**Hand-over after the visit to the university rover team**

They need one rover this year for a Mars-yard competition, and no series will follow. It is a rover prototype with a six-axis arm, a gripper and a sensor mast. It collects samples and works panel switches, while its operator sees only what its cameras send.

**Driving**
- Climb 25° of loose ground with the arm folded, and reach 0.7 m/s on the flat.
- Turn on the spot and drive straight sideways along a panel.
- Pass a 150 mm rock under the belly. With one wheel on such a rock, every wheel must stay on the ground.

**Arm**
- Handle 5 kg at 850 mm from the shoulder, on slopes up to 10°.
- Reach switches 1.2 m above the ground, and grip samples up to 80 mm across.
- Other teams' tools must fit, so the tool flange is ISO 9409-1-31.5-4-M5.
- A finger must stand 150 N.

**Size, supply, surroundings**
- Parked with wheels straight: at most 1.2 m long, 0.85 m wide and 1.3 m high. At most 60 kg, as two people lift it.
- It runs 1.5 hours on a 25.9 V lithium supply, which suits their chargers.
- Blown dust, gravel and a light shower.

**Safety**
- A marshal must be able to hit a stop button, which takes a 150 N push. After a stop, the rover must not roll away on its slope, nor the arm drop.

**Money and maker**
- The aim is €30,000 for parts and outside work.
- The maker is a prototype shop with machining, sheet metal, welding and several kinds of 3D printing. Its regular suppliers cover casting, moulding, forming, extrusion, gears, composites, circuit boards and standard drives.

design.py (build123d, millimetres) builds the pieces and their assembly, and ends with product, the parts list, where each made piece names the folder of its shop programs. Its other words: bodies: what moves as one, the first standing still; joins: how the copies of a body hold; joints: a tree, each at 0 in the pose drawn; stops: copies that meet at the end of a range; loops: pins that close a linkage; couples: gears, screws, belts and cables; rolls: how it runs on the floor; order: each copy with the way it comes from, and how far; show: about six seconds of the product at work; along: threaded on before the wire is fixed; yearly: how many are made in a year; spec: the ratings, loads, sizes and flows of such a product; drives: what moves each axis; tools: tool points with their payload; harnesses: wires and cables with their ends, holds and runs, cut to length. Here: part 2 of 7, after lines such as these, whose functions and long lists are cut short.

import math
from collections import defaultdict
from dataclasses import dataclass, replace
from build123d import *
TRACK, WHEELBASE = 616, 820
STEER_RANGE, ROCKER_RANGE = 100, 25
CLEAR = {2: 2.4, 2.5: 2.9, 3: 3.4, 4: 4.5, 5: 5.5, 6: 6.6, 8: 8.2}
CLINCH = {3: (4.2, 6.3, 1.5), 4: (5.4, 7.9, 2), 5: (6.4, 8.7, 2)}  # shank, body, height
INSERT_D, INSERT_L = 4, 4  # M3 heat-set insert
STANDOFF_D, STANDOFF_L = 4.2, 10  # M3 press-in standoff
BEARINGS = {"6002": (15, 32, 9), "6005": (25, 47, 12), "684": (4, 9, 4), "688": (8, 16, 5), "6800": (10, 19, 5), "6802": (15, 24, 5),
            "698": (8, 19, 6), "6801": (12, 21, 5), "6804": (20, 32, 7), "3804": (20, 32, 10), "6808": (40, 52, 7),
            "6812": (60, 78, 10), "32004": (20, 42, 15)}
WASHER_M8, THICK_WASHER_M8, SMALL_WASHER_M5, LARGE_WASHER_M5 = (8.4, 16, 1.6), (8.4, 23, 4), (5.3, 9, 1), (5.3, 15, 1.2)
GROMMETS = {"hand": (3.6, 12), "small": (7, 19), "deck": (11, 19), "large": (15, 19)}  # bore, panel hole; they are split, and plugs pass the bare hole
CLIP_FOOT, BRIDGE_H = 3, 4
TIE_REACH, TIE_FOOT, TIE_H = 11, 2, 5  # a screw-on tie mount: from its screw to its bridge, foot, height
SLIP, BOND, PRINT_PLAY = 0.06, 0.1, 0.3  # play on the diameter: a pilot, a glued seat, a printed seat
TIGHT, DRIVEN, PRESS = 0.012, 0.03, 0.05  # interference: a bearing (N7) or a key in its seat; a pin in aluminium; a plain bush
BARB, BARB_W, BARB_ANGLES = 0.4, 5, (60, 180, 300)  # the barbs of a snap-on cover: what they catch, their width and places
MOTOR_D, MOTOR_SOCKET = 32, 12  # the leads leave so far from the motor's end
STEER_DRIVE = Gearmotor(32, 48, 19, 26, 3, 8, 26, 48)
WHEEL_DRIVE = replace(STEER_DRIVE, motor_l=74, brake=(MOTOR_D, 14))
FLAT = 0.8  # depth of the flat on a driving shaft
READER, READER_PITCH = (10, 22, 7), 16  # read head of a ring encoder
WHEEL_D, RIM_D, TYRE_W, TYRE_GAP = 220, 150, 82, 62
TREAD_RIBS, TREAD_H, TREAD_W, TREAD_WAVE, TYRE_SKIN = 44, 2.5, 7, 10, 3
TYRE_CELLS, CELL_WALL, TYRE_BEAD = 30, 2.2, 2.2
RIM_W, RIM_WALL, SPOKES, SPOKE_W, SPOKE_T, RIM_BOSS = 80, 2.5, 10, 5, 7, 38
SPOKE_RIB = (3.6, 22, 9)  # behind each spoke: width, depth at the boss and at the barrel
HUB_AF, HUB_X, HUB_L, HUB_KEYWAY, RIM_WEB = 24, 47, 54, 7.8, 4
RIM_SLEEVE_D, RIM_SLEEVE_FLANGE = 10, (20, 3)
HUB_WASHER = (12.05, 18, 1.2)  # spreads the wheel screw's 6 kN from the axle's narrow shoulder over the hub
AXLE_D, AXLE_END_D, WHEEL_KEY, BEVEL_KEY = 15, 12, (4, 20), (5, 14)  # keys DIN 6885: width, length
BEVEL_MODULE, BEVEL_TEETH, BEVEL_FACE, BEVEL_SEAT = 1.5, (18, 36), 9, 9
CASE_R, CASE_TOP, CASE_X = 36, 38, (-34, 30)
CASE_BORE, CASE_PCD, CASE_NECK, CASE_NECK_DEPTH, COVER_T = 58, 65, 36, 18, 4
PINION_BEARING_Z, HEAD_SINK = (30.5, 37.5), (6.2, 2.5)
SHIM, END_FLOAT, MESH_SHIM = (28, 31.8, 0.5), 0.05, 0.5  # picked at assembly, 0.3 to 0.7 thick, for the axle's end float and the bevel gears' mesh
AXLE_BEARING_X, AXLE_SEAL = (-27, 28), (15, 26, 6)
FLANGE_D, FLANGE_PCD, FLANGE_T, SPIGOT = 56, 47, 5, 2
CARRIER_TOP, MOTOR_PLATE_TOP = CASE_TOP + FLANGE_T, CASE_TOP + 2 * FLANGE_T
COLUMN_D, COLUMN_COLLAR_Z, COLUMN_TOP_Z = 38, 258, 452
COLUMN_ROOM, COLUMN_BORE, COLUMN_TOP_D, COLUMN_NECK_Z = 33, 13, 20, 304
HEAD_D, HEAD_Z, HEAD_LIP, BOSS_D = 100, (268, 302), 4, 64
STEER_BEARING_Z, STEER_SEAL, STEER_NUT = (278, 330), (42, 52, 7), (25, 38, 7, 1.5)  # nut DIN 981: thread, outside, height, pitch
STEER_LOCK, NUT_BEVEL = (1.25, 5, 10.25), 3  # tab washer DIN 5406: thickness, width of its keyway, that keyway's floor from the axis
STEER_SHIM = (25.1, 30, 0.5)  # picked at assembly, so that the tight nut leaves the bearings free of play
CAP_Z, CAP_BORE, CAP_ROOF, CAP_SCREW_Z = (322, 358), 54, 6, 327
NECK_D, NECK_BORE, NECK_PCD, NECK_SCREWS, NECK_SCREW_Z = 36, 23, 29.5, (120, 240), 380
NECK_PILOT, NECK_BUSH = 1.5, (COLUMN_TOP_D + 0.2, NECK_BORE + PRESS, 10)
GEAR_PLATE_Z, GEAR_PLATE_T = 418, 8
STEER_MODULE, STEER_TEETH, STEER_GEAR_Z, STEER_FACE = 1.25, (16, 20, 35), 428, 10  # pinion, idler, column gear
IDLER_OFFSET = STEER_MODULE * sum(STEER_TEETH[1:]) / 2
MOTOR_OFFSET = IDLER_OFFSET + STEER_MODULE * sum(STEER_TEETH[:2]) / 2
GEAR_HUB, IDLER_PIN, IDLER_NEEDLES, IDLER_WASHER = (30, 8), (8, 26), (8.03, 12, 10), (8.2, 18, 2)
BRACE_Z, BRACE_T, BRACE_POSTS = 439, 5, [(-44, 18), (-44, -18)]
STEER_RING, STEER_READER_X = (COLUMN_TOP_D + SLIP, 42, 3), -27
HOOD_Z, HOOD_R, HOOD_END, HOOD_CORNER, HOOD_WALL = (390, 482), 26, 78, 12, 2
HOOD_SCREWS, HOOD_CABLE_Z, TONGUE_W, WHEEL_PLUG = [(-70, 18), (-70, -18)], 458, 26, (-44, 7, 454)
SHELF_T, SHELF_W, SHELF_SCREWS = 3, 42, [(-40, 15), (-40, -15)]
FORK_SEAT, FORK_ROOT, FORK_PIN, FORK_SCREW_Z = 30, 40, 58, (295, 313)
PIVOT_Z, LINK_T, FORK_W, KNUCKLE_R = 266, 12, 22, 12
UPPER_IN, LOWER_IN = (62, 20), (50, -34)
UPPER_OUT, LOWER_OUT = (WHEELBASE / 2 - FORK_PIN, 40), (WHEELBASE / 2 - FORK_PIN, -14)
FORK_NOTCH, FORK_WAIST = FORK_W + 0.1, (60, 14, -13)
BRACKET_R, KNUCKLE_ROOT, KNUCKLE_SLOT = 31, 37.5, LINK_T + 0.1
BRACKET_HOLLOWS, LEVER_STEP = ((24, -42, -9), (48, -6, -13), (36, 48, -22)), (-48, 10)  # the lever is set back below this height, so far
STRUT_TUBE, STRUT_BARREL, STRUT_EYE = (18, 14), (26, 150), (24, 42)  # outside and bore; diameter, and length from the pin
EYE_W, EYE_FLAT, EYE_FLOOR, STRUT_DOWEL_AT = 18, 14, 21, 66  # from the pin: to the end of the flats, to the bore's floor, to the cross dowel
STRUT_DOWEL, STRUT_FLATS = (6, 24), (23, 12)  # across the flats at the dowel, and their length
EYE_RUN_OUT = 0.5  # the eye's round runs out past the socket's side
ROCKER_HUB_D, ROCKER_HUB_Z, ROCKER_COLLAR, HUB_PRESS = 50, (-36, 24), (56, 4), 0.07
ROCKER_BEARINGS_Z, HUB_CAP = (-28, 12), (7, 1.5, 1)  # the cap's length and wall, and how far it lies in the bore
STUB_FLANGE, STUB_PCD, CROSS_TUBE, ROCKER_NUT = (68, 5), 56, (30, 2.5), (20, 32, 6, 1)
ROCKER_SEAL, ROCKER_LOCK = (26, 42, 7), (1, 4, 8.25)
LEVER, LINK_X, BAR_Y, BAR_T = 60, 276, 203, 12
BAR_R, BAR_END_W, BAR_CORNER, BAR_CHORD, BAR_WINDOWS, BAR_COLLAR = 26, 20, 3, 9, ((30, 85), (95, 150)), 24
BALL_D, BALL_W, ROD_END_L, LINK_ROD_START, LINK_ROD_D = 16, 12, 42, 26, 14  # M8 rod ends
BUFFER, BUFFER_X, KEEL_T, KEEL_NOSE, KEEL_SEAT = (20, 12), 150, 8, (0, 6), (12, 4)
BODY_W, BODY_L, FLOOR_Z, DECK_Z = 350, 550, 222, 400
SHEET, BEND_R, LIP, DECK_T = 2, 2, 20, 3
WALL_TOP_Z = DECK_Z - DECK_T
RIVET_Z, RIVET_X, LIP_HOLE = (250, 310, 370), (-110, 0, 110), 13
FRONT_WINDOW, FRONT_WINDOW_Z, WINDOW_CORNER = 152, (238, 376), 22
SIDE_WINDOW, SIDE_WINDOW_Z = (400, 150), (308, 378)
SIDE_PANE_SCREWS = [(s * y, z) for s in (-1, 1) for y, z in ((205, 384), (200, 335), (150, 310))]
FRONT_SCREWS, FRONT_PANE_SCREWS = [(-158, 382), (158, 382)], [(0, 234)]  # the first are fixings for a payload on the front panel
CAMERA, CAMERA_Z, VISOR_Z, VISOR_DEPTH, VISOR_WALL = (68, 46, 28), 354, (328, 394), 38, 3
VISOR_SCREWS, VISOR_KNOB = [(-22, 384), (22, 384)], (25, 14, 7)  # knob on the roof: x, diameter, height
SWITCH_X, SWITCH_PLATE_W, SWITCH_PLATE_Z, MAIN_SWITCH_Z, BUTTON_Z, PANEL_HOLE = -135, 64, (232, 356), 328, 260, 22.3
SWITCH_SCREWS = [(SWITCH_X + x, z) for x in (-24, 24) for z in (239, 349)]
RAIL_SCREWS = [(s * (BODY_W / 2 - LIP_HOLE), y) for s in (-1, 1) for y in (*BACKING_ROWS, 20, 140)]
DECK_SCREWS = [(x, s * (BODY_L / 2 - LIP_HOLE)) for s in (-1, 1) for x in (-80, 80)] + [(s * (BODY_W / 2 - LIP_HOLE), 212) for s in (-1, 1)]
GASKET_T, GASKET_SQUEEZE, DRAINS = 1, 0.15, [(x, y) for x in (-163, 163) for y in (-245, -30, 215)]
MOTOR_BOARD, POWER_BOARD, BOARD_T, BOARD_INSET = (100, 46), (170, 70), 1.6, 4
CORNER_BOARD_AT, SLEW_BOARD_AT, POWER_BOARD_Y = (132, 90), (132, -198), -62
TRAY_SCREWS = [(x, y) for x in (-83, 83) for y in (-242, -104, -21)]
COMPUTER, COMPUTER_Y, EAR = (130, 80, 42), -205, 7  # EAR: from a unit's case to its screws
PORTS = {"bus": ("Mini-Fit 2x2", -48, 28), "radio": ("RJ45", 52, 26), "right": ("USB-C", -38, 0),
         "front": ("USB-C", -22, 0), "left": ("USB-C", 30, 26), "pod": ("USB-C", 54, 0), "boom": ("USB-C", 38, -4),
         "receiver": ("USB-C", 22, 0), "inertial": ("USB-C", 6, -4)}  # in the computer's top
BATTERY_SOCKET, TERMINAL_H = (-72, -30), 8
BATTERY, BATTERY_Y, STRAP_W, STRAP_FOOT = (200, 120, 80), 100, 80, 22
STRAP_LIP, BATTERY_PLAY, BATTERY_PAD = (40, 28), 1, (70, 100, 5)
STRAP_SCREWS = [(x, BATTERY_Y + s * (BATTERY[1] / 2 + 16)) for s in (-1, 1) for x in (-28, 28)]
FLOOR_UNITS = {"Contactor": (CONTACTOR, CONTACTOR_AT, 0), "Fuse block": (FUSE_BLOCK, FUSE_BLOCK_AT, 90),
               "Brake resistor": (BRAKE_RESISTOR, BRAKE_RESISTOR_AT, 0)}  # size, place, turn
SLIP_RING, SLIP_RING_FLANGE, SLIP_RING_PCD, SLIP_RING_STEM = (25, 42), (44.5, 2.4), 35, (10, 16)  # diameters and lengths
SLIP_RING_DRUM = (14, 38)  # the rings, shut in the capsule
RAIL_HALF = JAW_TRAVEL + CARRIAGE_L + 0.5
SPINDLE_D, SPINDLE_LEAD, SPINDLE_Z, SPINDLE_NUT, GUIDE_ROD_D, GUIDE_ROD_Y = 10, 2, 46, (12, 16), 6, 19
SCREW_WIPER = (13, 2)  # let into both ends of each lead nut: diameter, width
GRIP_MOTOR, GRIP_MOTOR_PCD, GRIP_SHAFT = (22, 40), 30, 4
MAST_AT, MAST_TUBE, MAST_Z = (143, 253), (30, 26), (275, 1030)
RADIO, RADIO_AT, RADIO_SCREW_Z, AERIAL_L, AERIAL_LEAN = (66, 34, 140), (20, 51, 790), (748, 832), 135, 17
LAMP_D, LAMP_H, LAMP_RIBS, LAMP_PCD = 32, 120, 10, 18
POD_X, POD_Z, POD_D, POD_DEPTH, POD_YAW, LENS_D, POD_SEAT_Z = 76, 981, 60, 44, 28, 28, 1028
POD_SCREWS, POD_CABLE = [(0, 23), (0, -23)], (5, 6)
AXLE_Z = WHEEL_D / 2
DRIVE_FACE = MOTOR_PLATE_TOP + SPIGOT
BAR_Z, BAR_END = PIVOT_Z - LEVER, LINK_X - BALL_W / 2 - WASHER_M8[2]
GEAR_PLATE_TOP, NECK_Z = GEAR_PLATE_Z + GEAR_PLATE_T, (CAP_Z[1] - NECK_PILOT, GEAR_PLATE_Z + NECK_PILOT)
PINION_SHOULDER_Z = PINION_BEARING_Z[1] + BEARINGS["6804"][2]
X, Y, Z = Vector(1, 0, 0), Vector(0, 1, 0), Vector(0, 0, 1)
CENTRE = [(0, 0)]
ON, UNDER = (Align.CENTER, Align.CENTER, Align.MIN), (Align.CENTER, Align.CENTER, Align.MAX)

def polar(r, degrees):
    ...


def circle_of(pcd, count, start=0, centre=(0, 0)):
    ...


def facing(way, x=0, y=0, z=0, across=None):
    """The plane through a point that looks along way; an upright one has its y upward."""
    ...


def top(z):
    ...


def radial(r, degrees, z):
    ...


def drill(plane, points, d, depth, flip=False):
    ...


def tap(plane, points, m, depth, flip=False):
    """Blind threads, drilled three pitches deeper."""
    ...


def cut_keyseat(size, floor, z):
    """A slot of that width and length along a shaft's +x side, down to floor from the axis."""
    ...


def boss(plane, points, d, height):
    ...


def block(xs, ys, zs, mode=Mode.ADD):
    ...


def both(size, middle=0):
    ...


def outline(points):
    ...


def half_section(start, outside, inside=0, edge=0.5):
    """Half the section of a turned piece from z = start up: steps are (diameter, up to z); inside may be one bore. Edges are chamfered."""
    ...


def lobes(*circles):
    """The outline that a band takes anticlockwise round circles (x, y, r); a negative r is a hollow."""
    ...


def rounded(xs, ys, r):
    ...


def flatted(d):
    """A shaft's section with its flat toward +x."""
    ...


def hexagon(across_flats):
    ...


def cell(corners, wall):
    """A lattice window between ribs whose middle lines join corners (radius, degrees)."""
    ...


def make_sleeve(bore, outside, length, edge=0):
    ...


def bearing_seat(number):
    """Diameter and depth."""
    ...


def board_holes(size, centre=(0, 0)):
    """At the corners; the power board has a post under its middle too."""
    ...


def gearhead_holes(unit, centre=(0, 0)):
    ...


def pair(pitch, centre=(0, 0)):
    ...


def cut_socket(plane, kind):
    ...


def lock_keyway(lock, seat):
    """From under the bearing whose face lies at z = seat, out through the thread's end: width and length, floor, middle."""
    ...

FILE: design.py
def make_grip_motor():
    d, length = GRIP_MOTOR
    with BuildPart() as part:
        extrude(lobes(*[(x, y, 5) for x, y in pair(GRIP_MOTOR_PCD)]), 3)
        revolve(half_section(0, [(d, length)], [(GRIP_SHAFT + 0.1, 8), (0, length)]), Axis.Z)
        drill(top(3), pair(GRIP_MOTOR_PCD), CLEAR[3], 3)
        cut_socket(top(length), "JST PHD 2x4")
    return part.part


def make_grip_motor_shaft():
    with BuildPart() as part:
        Cylinder(GRIP_SHAFT / 2, 7.9, align=ON)
        extrude(flatted(GRIP_SHAFT), -15)
    return part.part


def make_lead_screw():
    (journal, _, width), (tip, _, tip_l) = BEARINGS["688"], BEARINGS["684"]
    end = RAIL_HALF + width
    with BuildPart() as part:
        steps = [(tip, -RAIL_HALF), (tip + 1.5, 0.5 - RAIL_HALF), (SPINDLE_D, RAIL_HALF), (journal, end)]
        revolve(half_section(-RAIL_HALF - tip_l, steps, edge=0.3), Axis.Z)
        extrude(top(end) * flatted(GRIP_SHAFT + 0.02), -9, mode=Mode.SUBTRACT)
    return part.part


def make_lead_nut():
    length, side = SPINDLE_NUT
    with BuildPart() as part:
        Box(side, side, length)
        Hole(SPINDLE_D / 2 + 0.05)
        for flip in (False, True):
            drill(top(length / 2 - length * flip), CENTRE, *SCREW_WIPER, flip)
    return part.part


# ---------------------------------------------------------------- bought electrics
def ears(size, centre=(0, 0), turn=0):
    return circle_of(size[0] + 2 * EAR, 2, turn, centre)


def add_eared_case(size):
    extrude(rounded(both(size[0]), both(size[1]), 4), size[2])
    extrude(lobes(*[(x, y, 6) for x, y in ears(size)]), 3)
    drill(top(3), ears(size), CLEAR[4], 3)


def make_computer():
    with BuildPart() as part:
        add_eared_case(COMPUTER)
        with Locations((0, -COMPUTER[1] / 2, COMPUTER[2])), GridLocations(8, 0, 14, 1):
            Box(4, 50, 16, mode=Mode.SUBTRACT)
        for kind, x, y in PORTS.values():
            cut_socket(facing(Z, x, y, COMPUTER[2]), kind)
    return part.part


def make_terminal_unit(size):
    """Contactor, fuse block or brake resistor, with two cage terminals."""
    with BuildPart() as part:
        add_eared_case(size)
        boss(top(size[2]), pair(size[0] / 2), 10, TERMINAL_H)
        drill(top(size[2] + TERMINAL_H), pair(size[0] / 2), 5.2, TERMINAL_H)
    return part.part


def slip_ring_holes():
    return circle_of(SLIP_RING_PCD, 3, 60)


def make_slip_ring():
    """The capsule with its brushes; z = 0 is the face of its flange."""
    (flange, thickness), (drum, length) = SLIP_RING_FLANGE, SLIP_RING_DRUM
    inside = [(SLIP_RING_STEM[0] + 0.1, 0), (drum + 0.1, length + 0.1), (0, SLIP_RING[1])]
    with BuildPart() as part:
        revolve(half_section(-thickness, [(flange, 0), SLIP_RING], inside), Axis.Z)
        drill(top(0), slip_ring_holes(), CLEAR[3], thickness)
    return part.part


def make_slip_ring_stem():
    d, length = SLIP_RING_STEM
    with BuildPart() as part:
        revolve(half_section(-length, [(d, 0.1), SLIP_RING_DRUM]), Axis.Z)
        for side in (-1, 1):
            block((side * (d / 2 - FLAT), side * d), both(d), (-length, -length / 2), Mode.SUBTRACT)
    return part.part


def make_battery():
    with BuildPart() as part:
        Box(*BATTERY, align=ON)
        fillet(part.edges().filter_by(Axis.X), 5)
        cut_socket(facing(Z, *BATTERY_SOCKET, BATTERY[2]), "XT90")
    return part.part


def make_battery_pad():
    with BuildPart() as part:
        Box(*BATTERY_PAD, align=UNDER)
    return part.part


def make_body_camera():
    width, height, depth = CAMERA
    with BuildPart() as part:
        extrude(rounded(both(width), both(height), 6), depth)
        drill(top(depth), pair(38), 16, 1.5)
        boss(top(depth - 1.5), pair(38), 9, 1)
        cut_socket(facing(-Z), "USB-C")
        for side in (-1, 1):
            drill(facing(X * side, side * width / 2, 0, depth / 2), CENTRE, 3, 7)
    return part.part


def make_main_switch():
    with BuildPart() as part:
        revolve(half_section(-34, [(21, -12), (22, 0), (32, 6)]), Axis.Z)
        extrude(top(6) * lobes((0, 12, 6), (0, -28, 4)), 14)
    return part.part


def make_start_button():
    with BuildPart() as part:
        revolve(half_section(-22, [(19, -12), (22, 0), (28, 3), (22, 7)], edge=1), Axis.Z)
    return part.part


def make_stop_button():
    with BuildPart() as part:
        revolve(half_section(-14, [(15, -10), (16, 0), (19, 2), (11, 7), (22, 15)], edge=2), Axis.Z)
    return part.part


def make_panel_nut(thread):
    with BuildPart() as part:
        extrude(hexagon(thread + 4), 4)
        Hole(thread / 2)
    return part.part


def make_signal_lamp():
    tier = LAMP_H / LAMP_RIBS
    steps = [step for k in range(LAMP_RIBS) for step in ((LAMP_D - 5, k * tier + 5), (LAMP_D, (k + 1) * tier))]
    with BuildPart() as part:
        revolve(half_section(0, steps), Axis.Z)
        drill(top(0), pair(LAMP_PCD), 3, 8, flip=True)
    return part.part


def make_radio():
    width, depth, height = RADIO
    with BuildPart() as part:
        Box(*RADIO)
        fillet(part.edges().filter_by(Axis.Z), 8)
        chamfer(part.edges().group_by(Axis.Z)[-1], 4)
        extrude(top(-height / 2) * rounded(both(width + 8), (-depth / 2, depth / 2 + 2), 6), 36)
        for side in (-1, 1):
            lean = polar(1, 90 - side * AERIAL_LEAN)
            root = facing((lean[0], 0, lean[1]), side * (width / 2 - 1), 0, -36)
            boss(root, CENTRE, 11, 40)
            boss(root, CENTRE, 7, AERIAL_L + 10)
        drill(facing(-Y, y=-depth / 2), [(10, z - RADIO_AT[2]) for z in RADIO_SCREW_Z], 4, 9)
        drill(facing(-Y, y=-depth / 2), [(width / 2 - 4, z - height / 2) for z in (7, 30)], 4, 2)  # the case's screws
        cut_socket(facing(-Z, z=-height / 2), "RJ45")
    return part.part


def make_pod_camera():
    with BuildPart() as part:
        revolve(half_section(-22, [(34, -3), (LENS_D, 4)], [(0, 2), (16, 4)], 1), Axis.Z)
        cut_socket(facing(-X, -17, POD_CABLE[0], POD_CABLE[1] - POD_DEPTH / 2), "JST GH 4")
    return part.part


def make_boom_camera():
    with BuildPart() as part:
        revolve(half_section(-17, [(9, -14), (15, -4), (9, 0)], [(0, -7), (3, 0)], 0), Axis.Z)
        cut_socket(radial(7.5, 0, -8), "JST GH 4")
    return part.part


def make_module(size):
    with BuildPart() as part:
        Box(*size, align=ON)
        chamfer(part.edges().group_by(Axis.Z)[-1], 1)
        cut_socket(radial(size[0] / 2, 0, size[2] / 2), "JST GH 4")
    return part.part


def make_cable_clip(bore):
    """A P-clip on z = 0, screwed at the origin, for a bundle along y."""
    with BuildPart() as part:
        block((-5, clip_eye(bore).X), both(10), (0, CLIP_FOOT))
        boss(facing(Y, y=-5), [(-clip_eye(bore).X, clip_eye(bore).Z)], bore + 3, 10)
        drill(facing(Y, y=5), [(-clip_eye(bore).X, clip_eye(bore).Z)], bore, 10)
        drill(top(CLIP_FOOT), CENTRE, CLEAR[3], CLIP_FOOT)
    return part.part


def clip_eye(bore):
    return Vector(bore / 2 + 6.5, 0, bore / 2 + 2.5)


def make_tie_mount():
    """On z = 0, bolted at the origin, for a bundle along y."""
    with BuildPart() as part:
        block((-5, TIE_REACH), both(10), (0, TIE_FOOT))
        block(both(6, TIE_REACH), both(10), (0, TIE_H))
        block(both(6, TIE_REACH), both(5.5), (TIE_FOOT, TIE_H - 1.4), Mode.SUBTRACT)
        drill(top(TIE_FOOT), CENTRE, CLEAR[3], TIE_FOOT)
    return part.part


# ---------------------------------------------------------------- wheels and their drive
def crowned(inner_r, crown_r, width):
    """A tyre's section up to a spherical crown of that radius."""
    shoulder = math.sqrt(crown_r ** 2 - width ** 2 / 4)
    with BuildSketch(Plane.XZ) as sketch:
        with BuildLine():
            crown = ThreePointArc((shoulder, -width / 2), (crown_r, 0), (shoulder, width / 2))
            Polyline(crown @ 1, (inner_r, width / 2), (inner_r, -width / 2), crown @ 0)
        make_face()
    return sketch.sketch


TYRE_BEAD_R, CARCASS_R, CELL_ANGLE = (RIM_D + PRINT_PLAY) / 2, WHEEL_D / 2 - TREAD_H, 180 / TYRE_CELLS
CELL_KNEES = TYRE_BEAD_R + 9, TYRE_BEAD_R + 14  # where the inner and the outer cells meet


def outer_cell():
    """The room of one cell under the tread; it follows the crown."""
    (low, high), half = CELL_KNEES, CELL_ANGLE
    with BuildPart() as room:
        corners = [(low, 180), (high, 180 - half), (WHEEL_D, 180 - half), (WHEEL_D, 180 + half), (high, 180 + half)]
        extrude(cell(corners, CELL_WALL), TYRE_W, both=True)
        revolve(crowned(TYRE_BEAD_R, CARCASS_R - TYRE_SKIN, TYRE_W + 2), Axis.Z, mode=Mode.INTERSECT)
    return room.part


def make_tyre():
    bead_r, carcass_r, half, room = TYRE_BEAD_R, CARCASS_R, CELL_ANGLE, outer_cell()
    root, (low, high) = bead_r + TYRE_BEAD - CELL_WALL / 2, CELL_KNEES
    zigzag = [(TREAD_WAVE * (k % 2 - 0.5), (TYRE_W + 2) * (k / 5 - 0.5)) for k in range(6)]
    with BuildPart() as rib:
        band = [(y - TREAD_W / 2, z) for y, z in zigzag] + [(y + TREAD_W / 2, z) for y, z in zigzag[::-1]]
        extrude(facing(-X) * outline(band), WHEEL_D)
        revolve(crowned(bead_r, WHEEL_D / 2, TYRE_W), Axis.Z, mode=Mode.INTERSECT)
        revolve(crowned(bead_r - 1, carcass_r - 1, TYRE_W + 2), Axis.Z, mode=Mode.SUBTRACT)
    with BuildPart() as part:
        revolve(crowned(bead_r, carcass_r, TYRE_W), Axis.Z)
        with BuildSketch(), PolarLocations(0, TYRE_CELLS, half):
            add(cell([(root, -half), (low, -half), (high, 0), (low, half), (root, half)], CELL_WALL))
        extrude(amount=TYRE_W, both=True, mode=Mode.SUBTRACT)
        with PolarLocations(0, TYRE_CELLS):
            add(room, mode=Mode.SUBTRACT)
        with PolarLocations(0, TREAD_RIBS):
            add(rib.part)
    return part.part


def make_rim():
    """Ten spokes with forked ribs between them; the outer face is z = 0."""
    half, inner_r = 180 / SPOKES, RIM_D / 2 - RIM_WALL
    hub_end = (TYRE_GAP + TYRE_W + RIM_W) / 2 - HUB_X - HUB_L
    knee, fork, (rib_w, root, tip) = 44, 54, SPOKE_RIB
    with BuildPart() as rib:
        extrude(Plane.XZ * outline([(RIM_BOSS / 2 - 1, 1), (inner_r + 1, 1), (inner_r + 1, tip), (RIM_BOSS / 2 - 1, root)]), rib_w / 2, both=True)
    with BuildPart() as part:
        revolve(half_section(0, [(RIM_D, RIM_W)], [(0, SPOKE_T), (2 * inner_r, RIM_W)]), Axis.Z)
        with BuildSketch() as windows:
            with PolarLocations(0, SPOKES, half):
                add(cell([(RIM_BOSS / 2 - 1, -half), (knee, -half), (fork + 1, 0), (knee, half), (RIM_BOSS / 2 - 1, half)], SPOKE_W))
                for side in (-1, 1):
                    add(cell([(fork, 0), (knee, side * (half - 1)), (inner_r, side * (half - 1)), (inner_r, 0)], SPOKE_W - 2))
        extrude(windows.sketch, SPOKE_T, mode=Mode.SUBTRACT)
        with PolarLocations(0, SPOKES):
            add(rib.part)
        Cylinder(RIM_BOSS / 2, hub_end + HUB_L - 2, align=ON)
        extrude(top(hub_end) * hexagon(HUB_AF + PRINT_PLAY), HUB_L, mode=Mode.SUBTRACT)
        drill(top(hub_end), CENTRE, RIM_SLEEVE_FLANGE[0] + PRINT_PLAY, RIM_SLEEVE_FLANGE[1])
        Hole((RIM_SLEEVE_D + PRINT_PLAY) / 2)
        drill(top(0), CENTRE, LARGE_WASHER_M5[1] + 1, hub_end - RIM_SLEEVE_L, flip=True)
    return part.part


RIM_SLEEVE_L = RIM_SLEEVE_FLANGE[1] + RIM_WEB


def make_rim_sleeve():
    """Takes the wheel screw's preload through the rim's web to the hub, and so to the axle's shoulder"""
    with BuildPart() as part:
        revolve(half_section(0, [RIM_SLEEVE_FLANGE, (RIM_SLEEVE_D, RIM_SLEEVE_L)], CLEAR[5], 0.3), Axis.Z)
    return part.part


def make_wheel_hub():
    """Bonded into the rim, to both sides of the tyre's middle"""
    with BuildPart() as part:
        extrude(hexagon(HUB_AF), HUB_L)
        revolve(half_section(0, [(2 * HUB_AF, HUB_L)], AXLE_END_D), Axis.Z, mode=Mode.INTERSECT)
        block((0, HUB_KEYWAY), both(WHEEL_KEY[0]), (0, HUB_L), Mode.SUBTRACT)
    return part.part


def axle_keyseats():
    """Width (P9) and length, distance of the seat's floor from the axis, place along the axle."""
    wheels = [(WHEEL_KEY, AXLE_END_D / 2 - 2.5, side * (HUB_X + HUB_L / 2 - 3)) for side in (-1, 1)]
    keys = [(BEVEL_KEY, AXLE_D / 2 - 3, (BEVEL_SEAT + AXLE_BEARING_X[1]) / 2), *wheels]
    return [((width - TIGHT, length), floor, z) for (width, length), floor, z in keys]


def make_axle():
    shoulder, end, end_d = HUB_X - HUB_WASHER[2], HUB_X + HUB_L - 0.5, AXLE_END_D - 0.03
    steps = [(end_d, -shoulder), (AXLE_D, AXLE_BEARING_X[0] + BEARINGS["6002"][2]), (19, BEVEL_SEAT), (AXLE_D, shoulder), (end_d, end)]
    with BuildPart() as part:
        revolve(half_section(-end, steps), Axis.Z)
        for seat in axle_keyseats():
            cut_keyseat(*seat)
        tap(top(end), CENTRE, 5, 13)
        tap(top(-end), CENTRE, 5, 13, flip=True)
    return part.part


def make_drive_housing():
    """Bevel gear case between the tyres: x along the axle, z up."""
    back, mouth = CASE_X
    seat, width = bearing_seat("6002")
    with BuildPart() as part:
        extrude(facing(X, back) * lobes((0, 0, CASE_R), (CASE_R - 4, CASE_TOP - 4, 4), (4 - CASE_R, CASE_TOP - 4, 4)), mouth - back)
        for d, floor in ((CASE_BORE, AXLE_BEARING_X[0] + width), (seat, AXLE_BEARING_X[0] - SHIM[2]), (AXLE_SEAL[1], back)):
            drill(facing(X, mouth), CENTRE, d, mouth - floor)
        drill(top(CASE_TOP), CENTRE, CASE_NECK - TIGHT, CASE_NECK_DEPTH)
        tap(facing(X, mouth), circle_of(CASE_PCD, 6), 3, 8)
        tap(top(CASE_TOP), circle_of(FLANGE_PCD, 4, 45), 4, 8.5)
    return part.part


def make_drive_cover():
    mouth, (seat, width) = CASE_X[1], bearing_seat("6002")
    shoulder, end = AXLE_BEARING_X[1] + width + SHIM[2] + END_FLOAT, AXLE_BEARING_X[1] + width + AXLE_SEAL[2] + 1
    with BuildPart() as part:
        outside = [(CASE_BORE - SLIP, mouth), (2 * CASE_R, mouth + COVER_T), (40, end)]
        revolve(half_section(AXLE_BEARING_X[1], outside, [(seat, shoulder), (AXLE_SEAL[1], end)]), Axis.Z)
        drill(top(mouth + COVER_T), circle_of(CASE_PCD, 6), CLEAR[3], COVER_T)
    return part.part


def make_mesh_shim():
    """Lies outside, between housing and pinion carrier"""
    with BuildPart() as part:
        add(make_sleeve(CASE_NECK + 0.4, FLANGE_D, MESH_SHIM))
        drill(top(MESH_SHIM), circle_of(FLANGE_PCD, 4, 45), CLEAR[4], MESH_SHIM)
    return part.part


def make_pinion_carrier():
    """Pilots in the housing and holds both bearings of the pinion on a lip; open at both ends, so they press out again."""
    low, high, seat = PINION_BEARING_Z[0], PINION_SHOULDER_Z - 0.1, bearing_seat("6804")[0]
    outside = [(CASE_NECK - SLIP, CASE_TOP + MESH_SHIM), (FLANGE_D, CARRIER_TOP), (CASE_NECK - SLIP, high)]
    with BuildPart() as part:
        revolve(half_section(low - 1, outside, [(round(seat) - 2, low), (seat, high)], 0.3), Axis.Z)
        drill(top(CARRIER_TOP), circle_of(FLANGE_PCD, 4, 45), CLEAR[4], FLANGE_T)
    return part.part


def make_motor_plate():
    """Pilots on the carrier and in the column, and takes the pinion's thrust. It lifts off with the gearmotor, whose shaft slides in the pinion."""
    outside = [(FLANGE_D, MOTOR_PLATE_TOP), (COLUMN_ROOM - SLIP, DRIVE_FACE)]
    inside = [(CASE_NECK, PINION_SHOULDER_Z), (BEARINGS["6804"][1] - 4, PINION_SHOULDER_Z + 0.5), (WHEEL_DRIVE.pilot, DRIVE_FACE)]
    with BuildPart() as part:
        revolve(half_section(CARRIER_TOP, outside, inside, 0.3), Axis.Z)
        drill(top(DRIVE_FACE), gearhead_holes(WHEEL_DRIVE), CLEAR[3], DRIVE_FACE - PINION_SHOULDER_Z)
        drill(top(PINION_SHOULDER_Z), gearhead_holes(WHEEL_DRIVE), *HEAD_SINK, flip=True)
        drill(top(MOTOR_PLATE_TOP), circle_of(FLANGE_PCD, 4, 45), CLEAR[4], FLANGE_T)
    return part.part


COLUMN_FOOT_Z = AXLE_Z + MOTOR_PLATE_TOP
STEER_LOCK_Z, STEER_THREAD = STEER_BEARING_Z[1] + BEARINGS["6005"][2], STEER_NUT[2] + 2


def make_column():
    """Hollow: the wheel gearmotor and its brake stand in its foot, and their leads run up its bore."""
    (low, high), (seat, _, width) = STEER_BEARING_Z, BEARINGS["6808"]
    outside = [(FLANGE_D, COLUMN_FOOT_Z + FLANGE_T), (COLUMN_D, COLUMN_COLLAR_Z), (STEER_SEAL[0], low), (seat, low + width + 1), (COLUMN_D, COLUMN_NECK_Z),
               (STEER_SHIM[1], high - STEER_SHIM[2]), (STEER_NUT[0], STEER_LOCK_Z + STEER_THREAD), (COLUMN_TOP_D, COLUMN_TOP_Z)]
    inside = [(COLUMN_ROOM, AXLE_Z + DRIVE_FACE + WHEEL_DRIVE.motor_end + WHEEL_DRIVE.brake[1] + 1.5), (COLUMN_BORE, COLUMN_TOP_Z)]
    with BuildPart() as part:
        revolve(half_section(COLUMN_FOOT_Z, outside, inside), Axis.Z)
        drill(top(COLUMN_FOOT_Z + FLANGE_T), circle_of(FLANGE_PCD, 4, 45), CLEAR[4], FLANGE_T)
        block((COLUMN_TOP_D / 2 - FLAT, COLUMN_TOP_D), both(COLUMN_TOP_D), (STEER_GEAR_Z, COLUMN_TOP_Z), Mode.SUBTRACT)
        cut_keyseat(*lock_keyway(STEER_LOCK, STEER_LOCK_Z))
    return part.part


# ---------------------------------------------------------------- steering heads
BAND_SCREW_Z = 293


def make_steering_housing():
    """Holds the column's bearings; the notch toward +x keys the fork."""
    low, high = HEAD_Z
    seat, width = bearing_seat("6808")
    shoulder = STEER_BEARING_Z[0] + width
    outside = [(HEAD_D, low + HEAD_LIP), (BOSS_D, high - HEAD_LIP), (HEAD_D, high), (BOSS_D, CAP_Z[0]), (CAP_BORE - SLIP, STEER_LOCK_Z)]
    inside = [(seat, shoulder), (round(seat) - 4, shoulder + 2), (COLUMN_D + 2, STEER_BEARING_Z[1]), (bearing_seat("6005")[0], STEER_LOCK_Z)]
    with BuildPart() as part:
        revolve(half_section(low, outside, inside), Axis.Z)
        block((FORK_SEAT, HEAD_D), both(FORK_NOTCH), (low, CAP_Z[0]), Mode.SUBTRACT)
        drill(facing(X, FORK_SEAT), [(0, z) for z in FORK_SCREW_Z], 6, 14)
        for angle in range(45, 360, 90):
            drill(radial(CAP_BORE / 2, angle, CAP_SCREW_Z), CENTRE, 3, 10)
        for angle in (90, 270):
            drill(radial(BOSS_D / 2, angle, BAND_SCREW_Z), CENTRE, 3, 15)
        drill(top(high), [(y, side * x) for side in (-1, 1) for x, y in SHELF_SCREWS], 3, HEAD_LIP)
    return part.part


def make_bumper_band():
    """Half of the band between the housing's lips; turned over, it is the other half."""
    height, screw = HEAD_Z[1] - HEAD_Z[0] - 2 * HEAD_LIP - PRINT_PLAY, BAND_SCREW_Z - sum(HEAD_Z) / 2
    with BuildPart() as part:
        Cylinder(HEAD_D / 2 - 1, height)
        Cylinder(HEAD_D / 2 - 3.5, height, mode=Mode.SUBTRACT)
        block(both(10), (BOSS_D / 2, HEAD_D / 2 - 3), both(height))
        block(both(HEAD_D), (-HEAD_D, 0.2), both(height), Mode.SUBTRACT)
        block((FORK_SEAT, HEAD_D), both(FORK_W + 1), both(height), Mode.SUBTRACT)
        holes = [(0, -screw), (0, screw)]
        drill(radial(HEAD_D / 2, 90, 0), holes, CLEAR[3], HEAD_D / 2)
        drill(radial(HEAD_D / 2, 90, 0), holes, 6.2, (HEAD_D - BOSS_D) / 2 - 14)
    return part.part


def make_motor_foot():
    """Blue block on the housing's inboard side, under the steering motor."""
    with BuildPart() as part:
        extrude(top(HEAD_Z[0] + HEAD_LIP) * rounded((-HOOD_END, -BOSS_D / 2 - 1), both(SHELF_W), 5), CAP_Z[0] - HEAD_Z[0] - HEAD_LIP)
        drill(top(HEAD_Z[1]), CENTRE, HEAD_D + 1, HEAD_D)
        drill(top(CAP_Z[0]), [(-MOTOR_OFFSET, 0)], MOTOR_D + 1, 16)
        extrude(top(HEAD_Z[1]) * rounded((3 - HOOD_END, -HEAD_D / 2 - 3), both(SHELF_W - 6), 2), -HEAD_D, mode=Mode.SUBTRACT)
        drill(top(CAP_Z[0]), SHELF_SCREWS, CLEAR[3], CAP_Z[0] - HEAD_Z[1])
    return part.part


SHELF_TIE_X = -HOOD_END - 8


def make_motor_shelf():
    """Steadies the steering motor's tail; the bar at its end takes a cable tie."""
    with BuildPart() as part:
        extrude(rounded((SHELF_TIE_X - 2, -BOSS_D / 2 - 1), both(SHELF_W), 5), SHELF_T)
        extrude(rounded((SHELF_TIE_X + 2, SHELF_TIE_X + 7), both(22), 2), SHELF_T, mode=Mode.SUBTRACT)
        drill(top(SHELF_T), [(-MOTOR_OFFSET, 0)], MOTOR_D + 0.4, SHELF_T)
        drill(top(SHELF_T), SHELF_SCREWS, CLEAR[3], SHELF_T)
    return part.part


def make_bearing_cap():
    low, high = CAP_Z
    with BuildPart() as part:
        revolve(half_section(low, [(BOSS_D, high)], [(CAP_BORE, high - CAP_ROOF), (NECK_BORE - 1.5, NECK_Z[0]), (NECK_D, high)], 0.8), Axis.Z)
        drill(top(high), circle_of(NECK_PCD, 4, 45), CLEAR[3], CAP_ROOF)
        drill(top(high - CAP_ROOF), circle_of(NECK_PCD, 4, 45), 6.2, 2, flip=True)
        for angle in range(45, 360, 90):
            drill(radial(BOSS_D / 2, angle, CAP_SCREW_Z), CENTRE, CLEAR[3], 7)
    return part.part


def make_neck():
    """Its ends pilot in the bearing cap and the gear plate; two screws shut its grease holes."""
    low, high = NECK_Z
    with BuildPart() as part:
        revolve(half_section(low, [(NECK_D - SLIP, high)], NECK_BORE), Axis.Z)
        tap(top(high), circle_of(NECK_PCD, 4, 45), 3, 8)
        tap(top(low), circle_of(NECK_PCD, 4, 45), 3, 8, flip=True)
        for angle in NECK_SCREWS:
            drill(radial(NECK_D / 2, angle, NECK_SCREW_Z), CENTRE, 4, 8)
    return part.part


def hood_outline(inset):
    x, y = HOOD_CORNER - HOOD_END, HOOD_R - HOOD_CORNER
    return lobes((0, 0, HOOD_R - inset), (x, y, HOOD_CORNER - inset), (x, -y, HOOD_CORNER - inset))


def make_gear_plate():
    """Carries the steering gearmotor and the idler's pin; z runs down from the gears' side"""
    motor, face = (-MOTOR_OFFSET, 0), top(GEAR_PLATE_T)
    with BuildPart() as part:
        extrude(hood_outline(HOOD_WALL + PRINT_PLAY), GEAR_PLATE_T)
        drill(face, CENTRE, NECK_D, NECK_PILOT)
        drill(face, CENTRE, COLUMN_TOP_D + 1, GEAR_PLATE_T)
        drill(face, [motor], bearing_seat("698")[0], GEAR_PLATE_T)
        drill(face, [(-IDLER_OFFSET, 0)], IDLER_PIN[0] - DRIVEN, GEAR_PLATE_T)
        drill(face, circle_of(NECK_PCD, 4, 45) + gearhead_holes(STEER_DRIVE, motor) + HOOD_SCREWS, CLEAR[3], GEAR_PLATE_T)
        drill(face, BRACE_POSTS, 4, GEAR_PLATE_T)
    return part.part


def make_gear_brace():
    """Holds the upper ends of pinion and idler pin, and so keeps the 1.1 kN of the teeth off the gearhead"""
    reader, face = [(STEER_READER_X, y) for y in both(READER_PITCH)], top(BRACE_T)
    with BuildPart() as part:
        extrude(lobes((-MOTOR_OFFSET, 0, 14), (*BRACE_POSTS[1], 5), *[(*at, 4.5) for at in reader], (*BRACE_POSTS[0], 5)), BRACE_T)
        drill(face, [(-MOTOR_OFFSET, 0)], bearing_seat("6801")[0], BRACE_T)
        drill(face, [(-IDLER_OFFSET, 0)], IDLER_PIN[0] - TIGHT, BRACE_T)
        drill(face, BRACE_POSTS, CLEAR[4], BRACE_T)
        drill(face, reader, 3, BRACE_T)
    return part.part


def make_brace_post():
    return make_sleeve(CLEAR[4], 10, BRACE_Z - GEAR_PLATE_TOP, 0.3)


TONGUE_H = HOOD_CABLE_Z + TONGUE_W / 2 - GEAR_PLATE_Z

def make_cover_skirt():
    """Its tongue carries the harness's grommet, so the hood lifts off free of the wires."""
    height, taper = GEAR_PLATE_Z - HOOD_Z[0], 14
    with BuildPart() as part:
        loft([top(z) * hood_outline(inset) for z, inset in ((-height, 3.5), (taper - height, 0), (0, 0))], ruled=True)
        room = ((HOOD_WALL - height, 3 + HOOD_WALL), (taper - height, HOOD_WALL), (0, HOOD_WALL))
        loft([top(z) * hood_outline(inset) for z, inset in room], ruled=True, mode=Mode.SUBTRACT)
        boss(top(taper - height), HOOD_SCREWS, 10, height - taper)
        drill(top(0), HOOD_SCREWS, INSERT_D, 8)
        drill(top(0), CENTRE, NECK_D + 0.6, height)
        drill(top(0), [(-MOTOR_OFFSET, 0)], STEER_DRIVE.d + 0.6, height)
        block((-HOOD_END, HOOD_WALL - HOOD_END), both(TONGUE_W), (0, TONGUE_H))
        drill(facing(-X, -HOOD_END, 0, HOOD_CABLE_Z - GEAR_PLATE_Z), CENTRE, GROMMETS["small"][1], HOOD_WALL)
    return part.part


def make_cover_hood():
    height = HOOD_Z[1] - GEAR_PLATE_Z
    with BuildPart() as part:
        extrude(hood_outline(0), height)
        fillet(part.edges().group_by(Axis.Z)[-1], 2)
        extrude(hood_outline(HOOD_WALL), height - HOOD_WALL, mode=Mode.SUBTRACT)
        boss(top(GEAR_PLATE_T), HOOD_SCREWS, 10, height - GEAR_PLATE_T - 1)
        drill(top(height), HOOD_SCREWS, CLEAR[3], height)
        drill(top(height), HOOD_SCREWS, 6.2, height - GEAR_PLATE_T - 4)
        block((-HOOD_END, HOOD_WALL - HOOD_END), both(TONGUE_W + PRINT_PLAY), (0, TONGUE_H + PRINT_PLAY), Mode.SUBTRACT)
    return part.part


def make_fork():
    """Joins a steering housing to the rocker's links; x from the column, z from the rocker's pivot."""
    low, high = LOWER_OUT[1], UPPER_OUT[1]
    crown = CAP_Z[0] - PIVOT_Z - 1
    side = lobes((FORK_PIN, low, KNUCKLE_R), FORK_WAIST, (FORK_PIN, crown - KNUCKLE_R, KNUCKLE_R), (FORK_SEAT + 2, crown - 2, 2),
                 (FORK_SEAT + 8, low + 10, 8))
    with BuildPart() as part:
        extrude(Plane.XZ * side, FORK_W / 2, both=True)
        block((FORK_ROOT, 2 * FORK_PIN), both(KNUCKLE_SLOT), both(4 * high), Mode.SUBTRACT)
        drill(facing(-Y, y=-FORK_W / 2), [(FORK_PIN, low), (FORK_PIN, high)], CLEAR[8], FORK_W)
        drill(facing(X, FORK_ROOT), [(0, z - PIVOT_Z) for z in FORK_SCREW_Z], CLEAR[6], FORK_ROOT)
    return part.part


# ---------------------------------------------------------------- rockers and differential
LEVER_FACE = FORK_W / 2 - LEVER_STEP[1]


def mirrored(point):
    return -point[0], point[1]


def rocker_bracket_outline():
    low, middle, high = BRACKET_HOLLOWS
    right = [low, (*LOWER_IN, KNUCKLE_R), middle, (*UPPER_IN, KNUCKLE_R), high]
    return lobes((0, -LEVER, 10), *right, (0, 0, BRACKET_R), *[(-x, y, r) for x, y, r in right[::-1]])


def make_rocker_bracket():
    """A ring round the hub with four forked knuckles for the links' eyes, and the differential's lever."""
    face = top(FORK_W / 2)
    with BuildPart() as part:
        extrude(rocker_bracket_outline(), FORK_W / 2, both=True)
        for side in (-1, 1):
            block((side * KNUCKLE_ROOT, side * 2 * UPPER_IN[0]), both(4 * LEVER), both(KNUCKLE_SLOT), Mode.SUBTRACT)
        block(both(2 * BRACKET_R), (-2 * LEVER, LEVER_STEP[0]), (LEVER_FACE, FORK_W), Mode.SUBTRACT)
        drill(face, CENTRE, ROCKER_HUB_D, FORK_W)
        drill(face, [UPPER_IN, LOWER_IN, mirrored(UPPER_IN), mirrored(LOWER_IN), (0, -LEVER)], CLEAR[8], FORK_W)
    return part.part


def add_link(length, depth, eye_r):
    extrude(lobes((0, 0, depth / 2), (length, 0, depth / 2)), LINK_T)
    boss(top(0), [(0, 0), (length, 0)], 2 * eye_r, LINK_T)
    drill(top(LINK_T), [(0, 0), (length, 0)], CLEAR[8], LINK_T)


def make_upper_link():
    with BuildPart() as part:
        add_link(math.dist(UPPER_IN, UPPER_OUT), 20, 10)
    return part.part


def make_lower_link():
    with BuildPart() as part:
        add_link(math.dist(LOWER_IN, LOWER_OUT), 14, 11)
    return part.part


STRUT_L = math.dist(UPPER_IN, LOWER_OUT)
STRUT_TUBE_L = STRUT_L - EYE_FLOOR - STRUT_DOWEL_AT + STRUT_TUBE[0]


def strut_socket(d, length):
    """An end of the strut as it is turned: its pin will lie at z = 0."""
    with BuildPart() as part:
        revolve(half_section(-d / 2, [(d, length)], [(0, EYE_FLOOR), (STRUT_TUBE[0], length)], 0), Axis.Z)
        revolve(Plane.XZ * outline([(d / 2, length - 6), (d / 2, length), (d / 2 - 1.5, length)]), Axis.Z, mode=Mode.SUBTRACT)
    return part.part


def add_strut_end(d, length):
    """A socket for the strut's tube along z, with a flat eye round the pin, which lies along x."""
    add(strut_socket(d, length))
    extrude(facing(X) * lobes(*[(0, z, d / 2 + EYE_RUN_OUT) for z in (EYE_RUN_OUT, 2 * length)]), d, both=True, mode=Mode.INTERSECT)
    for side in (-1, 1):
        block((side * EYE_W / 2, side * d), both(d), (-d, EYE_FLAT), Mode.SUBTRACT)
    drill(facing(X, d / 2), CENTRE, CLEAR[8], d)


def make_strut():
    """Barrel of the diagonal that props a corner's two pinned links. The diagonal has a fixed length: the rockers and tyres take up the ground"""
    with BuildPart() as part:
        add_strut_end(*STRUT_BARREL)
        drill(facing(X, STRUT_BARREL[0] / 2), [(0, STRUT_DOWEL_AT)], STRUT_DOWEL[0], STRUT_BARREL[0])
        for side in (-1, 1):
            block((side * STRUT_FLATS[0] / 2, side * STRUT_BARREL[0]), both(STRUT_BARREL[0]), both(STRUT_FLATS[1], STRUT_DOWEL_AT), Mode.SUBTRACT)
    return part.part


def make_strut_eye():
    with BuildPart() as part:
        add_strut_end(*STRUT_EYE)
    return part.part


def make_strut_tube():
    """Sanded for the glue, bonded into eye and barrel on a jig, then drilled and reamed through the barrel's hole."""
    with BuildPart() as part:
        add(make_sleeve(STRUT_TUBE[1], STRUT_TUBE[0] - BOND, STRUT_TUBE_L))
        drill(facing(X, STRUT_TUBE[0] / 2), [(0, STRUT_TUBE_L - STRUT_TUBE[0])], STRUT_DOWEL[0], STRUT_TUBE[0])
    return part.part


def make_rocker_hub():
    """Pressed into the bracket up to its collar."""
    (start, end), (inner, outer), (seat, width) = ROCKER_HUB_Z, ROCKER_BEARINGS_Z, bearing_seat("32004")
    outside = [(ROCKER_HUB_D, -FORK_W / 2 - ROCKER_COLLAR[1]), (ROCKER_COLLAR[0], -FORK_W / 2), (ROCKER_HUB_D + HUB_PRESS, FORK_W / 2), (ROCKER_HUB_D - 2, end)]
    with BuildPart() as part:
        revolve(half_section(start, outside, [(seat, inner + width), (seat - 6, outer - width), (seat, end)]), Axis.Z)
    return part.part


def add_barbs(d, bore, mouth, shoulder, roof):
    """Ribs in a cover's bore centre it on a round of diameter d, and their barbs catch behind its shoulder. Both ramps have 45 degrees"""
    rib, rise, end = (d + PRINT_PLAY) / 2, BARB + PRINT_PLAY / 2, shoulder + PRINT_PLAY / 2
    root, arc = bore / 2 + PRINT_PLAY, math.degrees(BARB_W / rib)
    section = Plane.XZ * outline([(root, mouth), (root, roof), (rib, roof), (rib, end), (rib - rise, end - rise), (rib - rise, mouth + rise), (rib, mouth)])
    for angle in BARB_ANGLES:
        revolve(Rot(0, 0, angle - arc / 2) * section, Axis.Z, arc)


def make_hub_cap():
    """A rubber-coated end cover, sunk in the hub's bore."""
    (length, wall, _), d = HUB_CAP, BEARINGS["32004"][1]
    with BuildPart() as part:
        revolve(half_section(-length, [(d, 0)], [(d - 2 * wall, -wall), (0, 0)]), Axis.Z)
    return part.part


STUB_SHOULDER_AT, STUB_LOCK_AT = ((TRACK - BODY_W) / 2 + z for z in ROCKER_BEARINGS_Z)
STUB_THREAD, ROCKER_SPACER_L = ROCKER_NUT[2] + 2, STUB_LOCK_AT - STUB_SHOULDER_AT - 2 * BEARINGS["32004"][2]


def make_rocker_spacer():
    """Between the inner rings; it is faced at assembly to the bearings' preload, so their nut goes home tight"""
    return make_sleeve(ROCKER_NUT[0] + 0.1, ROCKER_SEAL[0], ROCKER_SPACER_L, 0.3)


def make_stub_shaft():
    """A rocker's axle; z = 0 lies on the tub's side, and the spigot sits in the crossmember"""
    end = STUB_LOCK_AT + STUB_THREAD
    outside = [(CROSS_TUBE[0] - 2 * CROSS_TUBE[1] - BOND, 0), STUB_FLANGE, (ROCKER_SEAL[0], STUB_SHOULDER_AT), (ROCKER_NUT[0], end)]
    with BuildPart() as part:
        revolve(half_section(-45, outside), Axis.Z)
        drill(top(STUB_FLANGE[1]), circle_of(STUB_PCD, 4, 45), CLEAR[5], STUB_FLANGE[1])
        cut_keyseat(*lock_keyway(ROCKER_LOCK, STUB_LOCK_AT))
    return part.part


def make_crossmember():
    return make_sleeve(CROSS_TUBE[0] - 2 * CROSS_TUBE[1], CROSS_TUBE[0], BODY_W - 2 * SHEET)


def make_ball_spacer():
    length = (TRACK - FORK_W - BALL_W) / 2 - LINK_X
    with BuildPart() as part:
        revolve(half_section(0, [(18, length - 3), (11, length)], CLEAR[8], 0.3), Axis.Z)
    return part.part


def make_link_rod():
    length = BAR_Y - 2 * LINK_ROD_START
    with BuildPart() as part:
        revolve(half_section(0, [(LINK_ROD_D, length)], edge=0), Axis.Z)
        tap(top(length), CENTRE, 8, 20)  # both threads are right-handed
        tap(top(0), CENTRE, 8, 20, flip=True)
    return part.part


BAR_TIP = (BAR_END - BAR_CORNER, BAR_END_W / 2 - BAR_CORNER)
BAR_TAPER = math.asin((BAR_R - BAR_CORNER) / math.hypot(*BAR_TIP)) - math.atan2(BAR_TIP[1], BAR_TIP[0])


def make_differential_bar():
    """The links' balls are bolted to its ends, in the plane of its bearing, so their pull doesn't tip it"""
    (x, y), (seat, width), slope = BAR_TIP, bearing_seat("3804"), math.sin(BAR_TAPER)
    half = [(x, -y, BAR_CORNER), (x, y, BAR_CORNER), (0, 0, BAR_R)]
    with BuildPart() as part:
        with BuildSketch():
            add(lobes(*half, *[(-u, -v, r) for u, v, r in half]))
            for start, end in BAR_WINDOWS:
                near, far = (BAR_R - BAR_CHORD - start * slope) / (1 + slope), (BAR_R - BAR_CHORD - end * slope) / (1 - slope)
                with PolarLocations(0, 2):
                    add(lobes((start + near, 0, near), (end - far, 0, far)), mode=Mode.SUBTRACT)
        extrude(amount=BAR_T)
        drill(top(BAR_T), CENTRE, seat - 4, BAR_T)
        drill(top(BAR_T), CENTRE, seat, (BAR_T + width) / 2)
        for side in (-1, 1):
            tap(facing(X * side, side * BAR_END, 0, BAR_T / 2), CENTRE, 8, 19)
    return part.part


def make_bar_pivot():
    """Pilots in the keel and hangs under it, z downward. Its bolt clamps inner ring, collar, keel and floor as one solid stack between two
    hardened washers: 20 Nm give 14 kN, where the collar needs 7.5 kN to stay seated at 2 g"""
    pin, _, width = BEARINGS["3804"]
    collar = FLOOR_Z - KEEL_T - BAR_Z - width / 2
    with BuildPart() as part:
        revolve(half_section(0.3 - KEEL_SEAT[1], [(KEEL_SEAT[0] - SLIP, 0), (BAR_COLLAR, collar), (pin, collar + width - 0.3)], CLEAR[8]), Axis.Z)
    return part.part


def buffer_places():
    """Where the bar's rear edge meets a buffer at the end of the rockers' travel."""
    swing = math.asin(LEVER * math.sin(math.radians(ROCKER_RANGE)) / LINK_X)
    edge = swing - BAR_TAPER
    return pair(2 * BUFFER_X, (0, BAR_Y + (BAR_R + BUFFER[0] / 2 + BUFFER_X * math.sin(edge)) / math.cos(edge)))


def make_keel():
    """A tee under the floor that spreads the 1.8 kN of the bar's pivot, and carries its stops"""
    right, left = buffer_places()
    with BuildPart() as part:
        extrude(lobes((*KEEL_NOSE, 10), (48, BAR_Y - 11, -24), (*left, 12), (*right, 12), (-48, BAR_Y - 11, -24)), KEEL_T)
        drill(top(0), [(0, BAR_Y)], *KEEL_SEAT, flip=True)
        drill(top(KEEL_T), [(0, BAR_Y)] + buffer_places(), CLEAR[8], KEEL_T)
        drill(top(KEEL_T), [KEEL_NOSE], CLEAR[5], KEEL_T)
    return part.part


# ---------------------------------------------------------------- body
def body_boards():
    x, y = CORNER_BOARD_AT
    return {"front left": (x, -y), "front right": (-x, -y), "rear left": (x, y), "rear right": (-x, y), "slew": SLEW_BOARD_AT}


def floor_standoffs():
    return [hole for at in body_boards().values() for hole in board_holes(MOTOR_BOARD[::-1], at)] + TRAY_SCREWS


def floor_nuts():
    return STRAP_SCREWS + [ear for unit in FLOOR_UNITS.values() for ear in ears(*unit)]


def folded_ring(xs, ys, thickness=SHEET, radius=BEND_R):
    """The section of a sheet folded round a rectangle, from which channels and angles are cut."""
    with BuildSketch() as sketch:
        add(rounded(xs, ys, radius + thickness))
        add(rounded((xs[0] + thickness, xs[1] - thickness), (ys[0] + thickness, ys[1] - thickness), radius), mode=Mode.SUBTRACT)
    return sketch.face()


def make_tub():
    """Floor and both sides, with a bowl-shaped window in each."""
    (wide, narrow), (low, high) = SIDE_WINDOW, SIDE_WINDOW_Z
    window = lobes((narrow / 2 - 20, low + 160, 160), (wide / 2 - 5, high - 5, 5), (5 - wide / 2, high - 5, 5), (20 - narrow / 2, low + 160, 160))
    rivet_y, floor = both(BODY_L - 2 * LIP_HOLE), top(FLOOR_Z + SHEET)
    with BuildPart() as part:
        extrude(Plane.XZ * folded_ring(both(BODY_W), (FLOOR_Z, WALL_TOP_Z)), BODY_L / 2, both=True)
        block(both(BODY_W - 2 * LIP), both(BODY_L), (WALL_TOP_Z - SHEET, WALL_TOP_Z), Mode.SUBTRACT)
        drill(top(WALL_TOP_Z), [MAST_AT], MAST_TUBE[0] + 3, SHEET)
        drill(top(WALL_TOP_Z), RAIL_SCREWS + DECK_SCREWS[4:], CLINCH[4][0], SHEET)
        for side in (-1, 1):
            wall = facing(X * side, side * BODY_W / 2)
            extrude(wall * window, -SHEET, mode=Mode.SUBTRACT)
            drill(wall, [(0, PIVOT_Z)], CROSS_TUBE[0] - 2 * CROSS_TUBE[1] + 0.8, SHEET)
            drill(wall, circle_of(STUB_PCD, 4, 45, (0, PIVOT_Z)), CLINCH[5][0], SHEET)
            drill(wall, SIDE_PANE_SCREWS + VISOR_SCREWS, CLEAR[3], SHEET)
            drill(wall, [(y, z) for y in rivet_y for z in RIVET_Z], 4.1, SHEET)
        drill(floor, [(x, y) for x in RIVET_X for y in rivet_y], 4.1, SHEET)
        drill(floor, floor_standoffs(), STANDOFF_D, SHEET)
        drill(floor, floor_nuts(), CLINCH[4][0], SHEET)
        drill(floor, [(0, BAR_Y)] + buffer_places(), CLEAR[8] + 0.4, SHEET)
        drill(floor, [KEEL_NOSE], CLEAR[5], SHEET)
        drill(floor, DRAINS, 7, SHEET)
    return part.part


def add_end_panel(top_lip):
    """A pan that is riveted into the tub's end: its face is y = 0, its lips point to +y."""
    xs, zs, bend = both(BODY_W - 2 * SHEET), (FLOOR_Z + SHEET, WALL_TOP_Z), BEND_R + SHEET
    extrude(top(zs[0] + bend + 1) * folded_ring(xs, (0, 3 * LIP)), zs[1] - zs[0] - 2 * bend - 2)
    extrude(Plane.YZ * folded_ring((0, 3 * LIP), zs), xs[1] - bend - 1, both=True)
    block(xs, (LIP, 3 * LIP), zs, Mode.SUBTRACT)
    for span in ((xs[0], top_lip[0]), (top_lip[1], xs[1])):
        block(span, (0, LIP), (zs[1] - bend - 1, zs[1]), Mode.SUBTRACT)
    for side in (-1, 1):
        drill(facing(X * side, side * xs[1], LIP_HOLE), [(0, z) for z in RIVET_Z], 4.1, SHEET)
    drill(top(zs[0] + SHEET), [(x, LIP_HOLE) for x in RIVET_X], 4.1, SHEET)
    drill(top(zs[1]), [(x, LIP_HOLE) for x, _ in DECK_SCREWS[:2]], CLINCH[4][0], SHEET)


def make_front_panel():
    half, (low, high), corner = FRONT_WINDOW / 2 - 4, (FRONT_WINDOW_Z[0] + 4, FRONT_WINDOW_Z[1] - 4), WINDOW_CORNER
    right = [(half - corner, low, 4), (half, low + corner, 4), (half, high, 4)]
    with BuildPart() as part:
        add_end_panel(both(BODY_W - 2 * LIP - 2))
        extrude(Plane.XZ * lobes(*right, *[(-x, z, r) for x, z, r in right[::-1]]), -SHEET, mode=Mode.SUBTRACT)
        drill(Plane.XZ, VISOR_SCREWS + FRONT_PANE_SCREWS, CLEAR[3], SHEET)
        drill(Plane.XZ, SWITCH_SCREWS + FRONT_SCREWS, CLINCH[3][0], SHEET)
        drill(Plane.XZ, [(SWITCH_X, MAIN_SWITCH_Z), (SWITCH_X, BUTTON_Z)], PANEL_HOLE, SHEET)
    return part.part
